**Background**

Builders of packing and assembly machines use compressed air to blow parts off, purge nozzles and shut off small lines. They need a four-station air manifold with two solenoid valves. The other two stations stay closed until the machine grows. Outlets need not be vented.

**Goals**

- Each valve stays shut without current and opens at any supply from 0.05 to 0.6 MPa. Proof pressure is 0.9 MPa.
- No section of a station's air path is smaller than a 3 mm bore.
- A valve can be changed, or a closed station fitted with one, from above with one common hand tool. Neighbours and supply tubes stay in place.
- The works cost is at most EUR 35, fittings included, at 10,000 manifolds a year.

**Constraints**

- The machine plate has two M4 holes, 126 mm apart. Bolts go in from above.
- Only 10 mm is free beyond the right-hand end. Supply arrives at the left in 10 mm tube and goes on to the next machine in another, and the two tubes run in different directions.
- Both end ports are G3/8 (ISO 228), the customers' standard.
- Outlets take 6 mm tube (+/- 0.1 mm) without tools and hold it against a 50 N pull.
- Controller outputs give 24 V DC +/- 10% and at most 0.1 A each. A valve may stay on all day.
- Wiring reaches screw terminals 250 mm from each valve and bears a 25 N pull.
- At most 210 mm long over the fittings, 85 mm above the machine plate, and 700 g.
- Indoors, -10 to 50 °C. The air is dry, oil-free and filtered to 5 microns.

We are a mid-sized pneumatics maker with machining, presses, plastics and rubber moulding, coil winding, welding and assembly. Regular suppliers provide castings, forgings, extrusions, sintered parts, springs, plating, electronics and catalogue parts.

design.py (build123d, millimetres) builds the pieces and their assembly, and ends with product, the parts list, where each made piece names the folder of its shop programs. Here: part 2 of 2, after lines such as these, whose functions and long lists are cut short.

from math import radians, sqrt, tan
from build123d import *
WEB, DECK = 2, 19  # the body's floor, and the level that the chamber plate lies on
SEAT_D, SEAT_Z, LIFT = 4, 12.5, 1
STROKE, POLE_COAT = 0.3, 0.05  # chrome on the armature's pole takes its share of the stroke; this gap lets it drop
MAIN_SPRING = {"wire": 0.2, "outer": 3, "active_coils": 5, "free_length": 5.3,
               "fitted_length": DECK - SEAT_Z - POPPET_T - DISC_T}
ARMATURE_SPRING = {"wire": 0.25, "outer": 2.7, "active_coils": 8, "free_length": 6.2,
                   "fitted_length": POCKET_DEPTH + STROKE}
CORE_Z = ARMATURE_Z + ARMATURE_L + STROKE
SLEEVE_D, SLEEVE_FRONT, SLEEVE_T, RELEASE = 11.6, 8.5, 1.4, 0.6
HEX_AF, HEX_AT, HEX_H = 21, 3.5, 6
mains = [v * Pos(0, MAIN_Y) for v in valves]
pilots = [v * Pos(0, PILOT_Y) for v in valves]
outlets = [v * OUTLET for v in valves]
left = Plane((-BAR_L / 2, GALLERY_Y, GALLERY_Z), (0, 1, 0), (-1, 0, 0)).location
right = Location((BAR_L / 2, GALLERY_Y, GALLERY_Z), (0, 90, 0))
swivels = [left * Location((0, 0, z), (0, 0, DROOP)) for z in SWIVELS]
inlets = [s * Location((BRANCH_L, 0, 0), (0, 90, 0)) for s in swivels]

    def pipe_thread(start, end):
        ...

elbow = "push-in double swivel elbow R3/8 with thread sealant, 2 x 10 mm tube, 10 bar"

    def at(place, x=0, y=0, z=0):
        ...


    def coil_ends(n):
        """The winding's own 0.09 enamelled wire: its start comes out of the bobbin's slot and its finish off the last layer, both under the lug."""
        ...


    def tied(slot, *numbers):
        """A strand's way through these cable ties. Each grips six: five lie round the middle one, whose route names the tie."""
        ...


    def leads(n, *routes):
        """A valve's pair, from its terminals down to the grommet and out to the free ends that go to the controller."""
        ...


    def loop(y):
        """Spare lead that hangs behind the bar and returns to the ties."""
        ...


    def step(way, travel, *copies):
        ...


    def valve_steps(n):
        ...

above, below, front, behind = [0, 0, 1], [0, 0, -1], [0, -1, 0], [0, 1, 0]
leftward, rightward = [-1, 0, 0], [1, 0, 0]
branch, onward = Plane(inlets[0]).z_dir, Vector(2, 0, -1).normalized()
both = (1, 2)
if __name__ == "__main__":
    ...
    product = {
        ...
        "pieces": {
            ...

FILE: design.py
            "Drain O-ring": {"bought": "ORING 2x1", "material": "rubber NBR"},
            "Pilot O-ring": {"bought": "ORING 11x1.5", "material": "rubber NBR"},
            "Cartridge O-ring": {"bought": "ORING 10x1.5", "material": "rubber NBR"},
            "Coil tape": {"bought": "polyester coil tape 16 x 0.05, self-adhesive, 130 C", "material": "polyester film", "finish": "yellow plastic", "grams": 0.1, "flexible": True},
            "Flange screw": {"bought": "ISO7045 M2x4"},
            "Plate screw": {"bought": "slotted pan head screw M3 x 8, ISO 1580", "material": "steel", "finish": "nickel", "grams": 0.6,
                            "threads": [{"male": True, "d": 3, "pitch": 0.5, "from": [0, 0, -1], "to": [0, 0, -8]}]},
            "Mounting screw": {"bought": "long slotted pan head screw M3 x 50, ISO 1580, with locking patch", "material": "steel", "finish": "nickel", "grams": 2.5,
                               "threads": [{"male": True, "d": 3, "pitch": 0.5, "from": [0, 0, -25], "to": [0, 0, -50]}]},
            "Cover screw": {"bought": "TAPPING 2.2x22", "finish": "nickel"},
            "Pilot screw": {"bought": "TAPPING 2.2x13"},
            "Spring washer": {"bought": "spring lock washer M3, DIN 7980, square section, 3.1 x 5.6 x 1", "material": "zinc steel", "finish": "nickel", "grams": 0.1},
            "Cable tie": {"bought": "twist tie 2.5 wide, steel wire in PVC, cut to 40", "material": "pvc", "finish": "#eadcc0 plastic", "grams": 0.2, "flexible": True},
            "Plug": {"bought": "screw plug DIN908 G3/8, steel, hexagon socket 8", "material": "mild steel S235", "finish": "nickel", "grams": 24.6, "threads": pipe_thread(0, -12)},
            "Sealing ring": {"bought": "flat sealing ring 17 x 21 x 1, copper, for G 3/8", "material": "copper", "finish": "copper", "grams": 1},
            "Elbow stem": {"bought": elbow, "material": "brass", "finish": "brass", "grams": 55, "threads": pipe_thread(HEX_AT, -7)},
            "Elbow cap": {"bought": elbow, "material": "brass", "finish": "brass", "grams": 6},
            "Elbow body": {"bought": elbow, "material": "pbt", "finish": "#ded5c2 plastic", "grams": 9},
            "Elbow sleeve": {"bought": elbow, "material": "pom", "finish": "#dcc878 plastic", "grams": 0.6},
        },
        # Only the diaphragm's centre lifts, its rim stays clamped
        "bodies": {"frame": ["Bar-1"], **{f"{body} {n}": [f"{name}-{n}" for name in names] for n in both for body, names in (
            ("armature", ["Armature", "Pad"]), ("poppet", ["Stiffener", "Diaphragm"]), ("sleeve", ["Release sleeve"]),
            ("swivel", ["Elbow body"]), ("inlet sleeve", ["Elbow sleeve"]))}},
        "joins": [["Elbow cap-1", "Elbow stem-1", "press"]] + [join for n in both for join in (
            [f"Diaphragm-{n}", f"Stiffener-{n}", "overmould"], [f"Pad-{n}", f"Armature-{n}", "overmould"],
            [f"Collar-{n}", f"Cartridge-{n}", "snap"], [f"Clip-{n}", f"Cartridge-{n}", "snap"], [f"Coil frame-{n}", f"Flux plate-{n}", "stake"],
            [f"Release sleeve-{n}", f"Collar-{n}", "snap"],  # it snaps in and then still slides
            [f"Winding-{n}", f"Bobbin-{n}", "linked"], [f"Coil tape-{n}", f"Winding-{n}", "linked"],
            [f"Core-{n}", f"Guide tube-{n}", "weld"],  # by laser, all round, without filler
            [f"Terminal-{2 * n - 1}", f"Bobbin-{n}", "press"], [f"Terminal-{2 * n}", f"Bobbin-{n}", "press"])],
        "joints": [joint for n in both for joint in (
            {"name": f"pilot {n}", "type": "slide", "on": "frame", "moves": f"armature {n}", "at": at(pilots[n - 1], z=CORE_Z), "axis": above, "range": [0, STROKE]},
            {"name": f"valve {n}", "type": "slide", "on": "frame", "moves": f"poppet {n}", "at": at(mains[n - 1], z=DECK), "axis": above, "range": [0, LIFT]},
            {"name": f"release {n}", "type": "slide", "on": "frame", "moves": f"sleeve {n}", "at": at(outlets[n - 1]), "axis": behind, "range": [0, RELEASE]},
            {"name": f"swivel {n}", "type": "hinge", "on": "frame", "moves": f"swivel {n}", "at": at(swivels[n - 1]), "axis": rightward,
             "holds_by": [f"Elbow body-{n}", "Elbow stem-1"]},  # by the friction of the elbow's own O-rings
            {"name": f"inlet release {n}", "type": "slide", "on": f"swivel {n}", "moves": f"inlet sleeve {n}", "at": at(inlets[n - 1]), "axis": -branch, "range": [0, 1]})],
        "stops": [stop for n in both for stop in (
            {"joint": f"pilot {n}", "at": 0, "between": [f"Pad-{n}", f"Chamber plate-{n}"]},
            {"joint": f"pilot {n}", "at": STROKE, "between": [f"Armature-{n}", f"Core-{n}"]},
            {"joint": f"valve {n}", "at": 0, "between": [f"Diaphragm-{n}", f"Valve body-{n}"]},
            {"joint": f"valve {n}", "at": LIFT, "between": [f"Stiffener-{n}", f"Chamber plate-{n}"]},
            {"joint": f"release {n}", "at": 0, "between": [f"Release sleeve-{n}", f"Collar-{n}"]})],
        # The diaphragm bends at its fold, not under the chamber plate's clamp ring
        "bends": [pair for n in both for pair in ([f"Claw ring-{n}", f"Release sleeve-{n}"], [f"Diaphragm-{n}", f"Chamber plate-{n}"])],
        "springs": [spring for n in both for spring in (
            {"copy": f"Main spring-{n}", "from": [f"poppet {n}", at(mains[n - 1], z=DECK - MAIN_SPRING["fitted_length"])],
             "to": ["frame", at(mains[n - 1], z=DECK)]},
            {"copy": f"Armature spring-{n}", "from": [f"armature {n}", at(pilots[n - 1], z=CORE_Z - ARMATURE_SPRING["fitted_length"])],
             "to": ["frame", at(pilots[n - 1], z=CORE_Z)]})],
        "harnesses": [  # the first valve's spare lead is tied in two turns and the second's in one long loop
            *[coil_ends(n) for n in both],
            leads(1, [(-45, 26, 56), (-48, 28, 71.5), (-48.5, 33, 74), (-47, 39, 70.5), (-38.5, 38, 61.5), *tied(0, 3),
                      (-30, 34, 36.5), (-45.5, 34.5, 36.5), (-44, 34.5, 51), *tied(4, 3), (-27.5, 32, 37), (-42.5, 31.5, 34), (-43, 32, 49.5), *tied(3, 3),
                      (-18.5, 29, 43.5), *tied(3, 1, 2), (12, 27.5, 35.5), (31, 27, 31), (49.5, 27, 21.5), (71, 29, 13)],
                  [(-35.5, 32, 55.5), *tied(1, 3),
                   (-26, 35.5, 35), (-48.5, 34.5, 33), (-47, 33.5, 54.5), "tie 3", (-25, 32, 38.5), (-44.5, 29, 30.5), (-46.5, 29, 49.5), *tied(2, 3),
                   (-18, 30, 45), *tied(2, 1, 2), (9, 29.5, 38.5), (37, 30.5, 28.5), (61.5, 29.5, 15), (72, 30, 10.5)]),
            leads(2, [(-14.5, 32, 47), *tied(0, 1, 2), (8, 31.5, 32), (20.5, 31.5, 23.5), *loop(32),
                      (-19, 30, 39), *tied(4, 1, 2), (10.5, 29, 34), (28, 26.5, 28), (49.5, 30.5, 16), (70, 30.5, 7.5)],
                  [(-13.5, 29.5, 48), *tied(1, 1, 2), (13, 35.5, 33), (31.5, 32.5, 25.5), *loop(34),
                   (-16, 30.5, 42), "tie 1", "tie 2", (15, 29.5, 35), (28.5, 27, 29.5), (49.5, 29.5, 18.5), (71, 32.5, 8)])],
        "order": [
            {"put": ["Bar-1"]}, step(rightward, 10, "Sealing ring-1"), step(rightward, 20, "Plug-1"),
            {"group": "elbow", "steps": [{"put": ["Elbow stem-1", "Elbow body-1", "Elbow sleeve-1"]},  # it is bought assembled
                                         step(leftward, 25, "Elbow body-2", "Elbow sleeve-2"), step(leftward, 10, "Elbow cap-1")]},
            step(leftward, 15, "@elbow"),
            *valve_steps(1), *valve_steps(2),
            *[{"group": f"blank-{n}", "steps": [{"put": [f"Blanking plate-{n}"]}, step(below, 10, f"Station O-ring-{n + 2}")]} for n in both],
            *[step(above, 50, f"@blank-{n}") for n in both],
            *[step(above, 55, *[f"{name}-{n}" for n in (1, 2, 3, 4)]) for name in ("Spring washer", "Plate screw")],
            {"put": ["Cable tie-3", "Cable tie-1", "Cable tie-2"], "in_place": "tied"}],
        "show": [
            {"move": {"swivel 1": 100, "swivel 2": 55}, "seconds": 1},
            *[{"move": {f"{joint} {n}": to}, "seconds": 0.4} for n in both for joint, to in (("pilot", STROKE), ("valve", LIFT), ("pilot", 0), ("valve", 0))],
            *[{"move": {"release 1": to, "release 2": to}, "seconds": 0.4} for to in (RELEASE, 0)],
            {"move": {"swivel 1": 0, "swivel 2": 0}, "seconds": 1}],
        "stands": False, "mounted": ["Bar-1"],
        "spec": {
            "volts": 24, "watts": 2.1, "size": [190, None, None], "grams": 590,  # watts with both coils on
            "mates": [["Bar-1", "G3/8 port", at(left), leftward], ["Bar-1", "G3/8 port", at(right), rightward],
                      *[[f"Release sleeve-{n}", "push-in 6", at(outlets[n - 1], z=SLEEVE_FRONT), front] for n in both],
                      *[[f"Elbow sleeve-{n}", "push-in 10", at(inlets[n - 1], z=2.5), branch] for n in both]],
            "flows": [{"of": "air", "bar": 6, "in": at(inlets[0], z=-10), "out": at(outlets[n - 1], z=-5), "bore": 3,
                       "open": {f"pilot {n}": STROKE, f"valve {n}": LIFT}, "shut": {f"pilot {n}": 0, f"valve {n}": 0}} for n in both],
            "loads": [{"in": "Bar-1", "bar": 9}, {"in": "Valve body-1", "bar": 9}, {"on": "Cartridge-1", "newtons": 60, "way": front}],
        },
    }
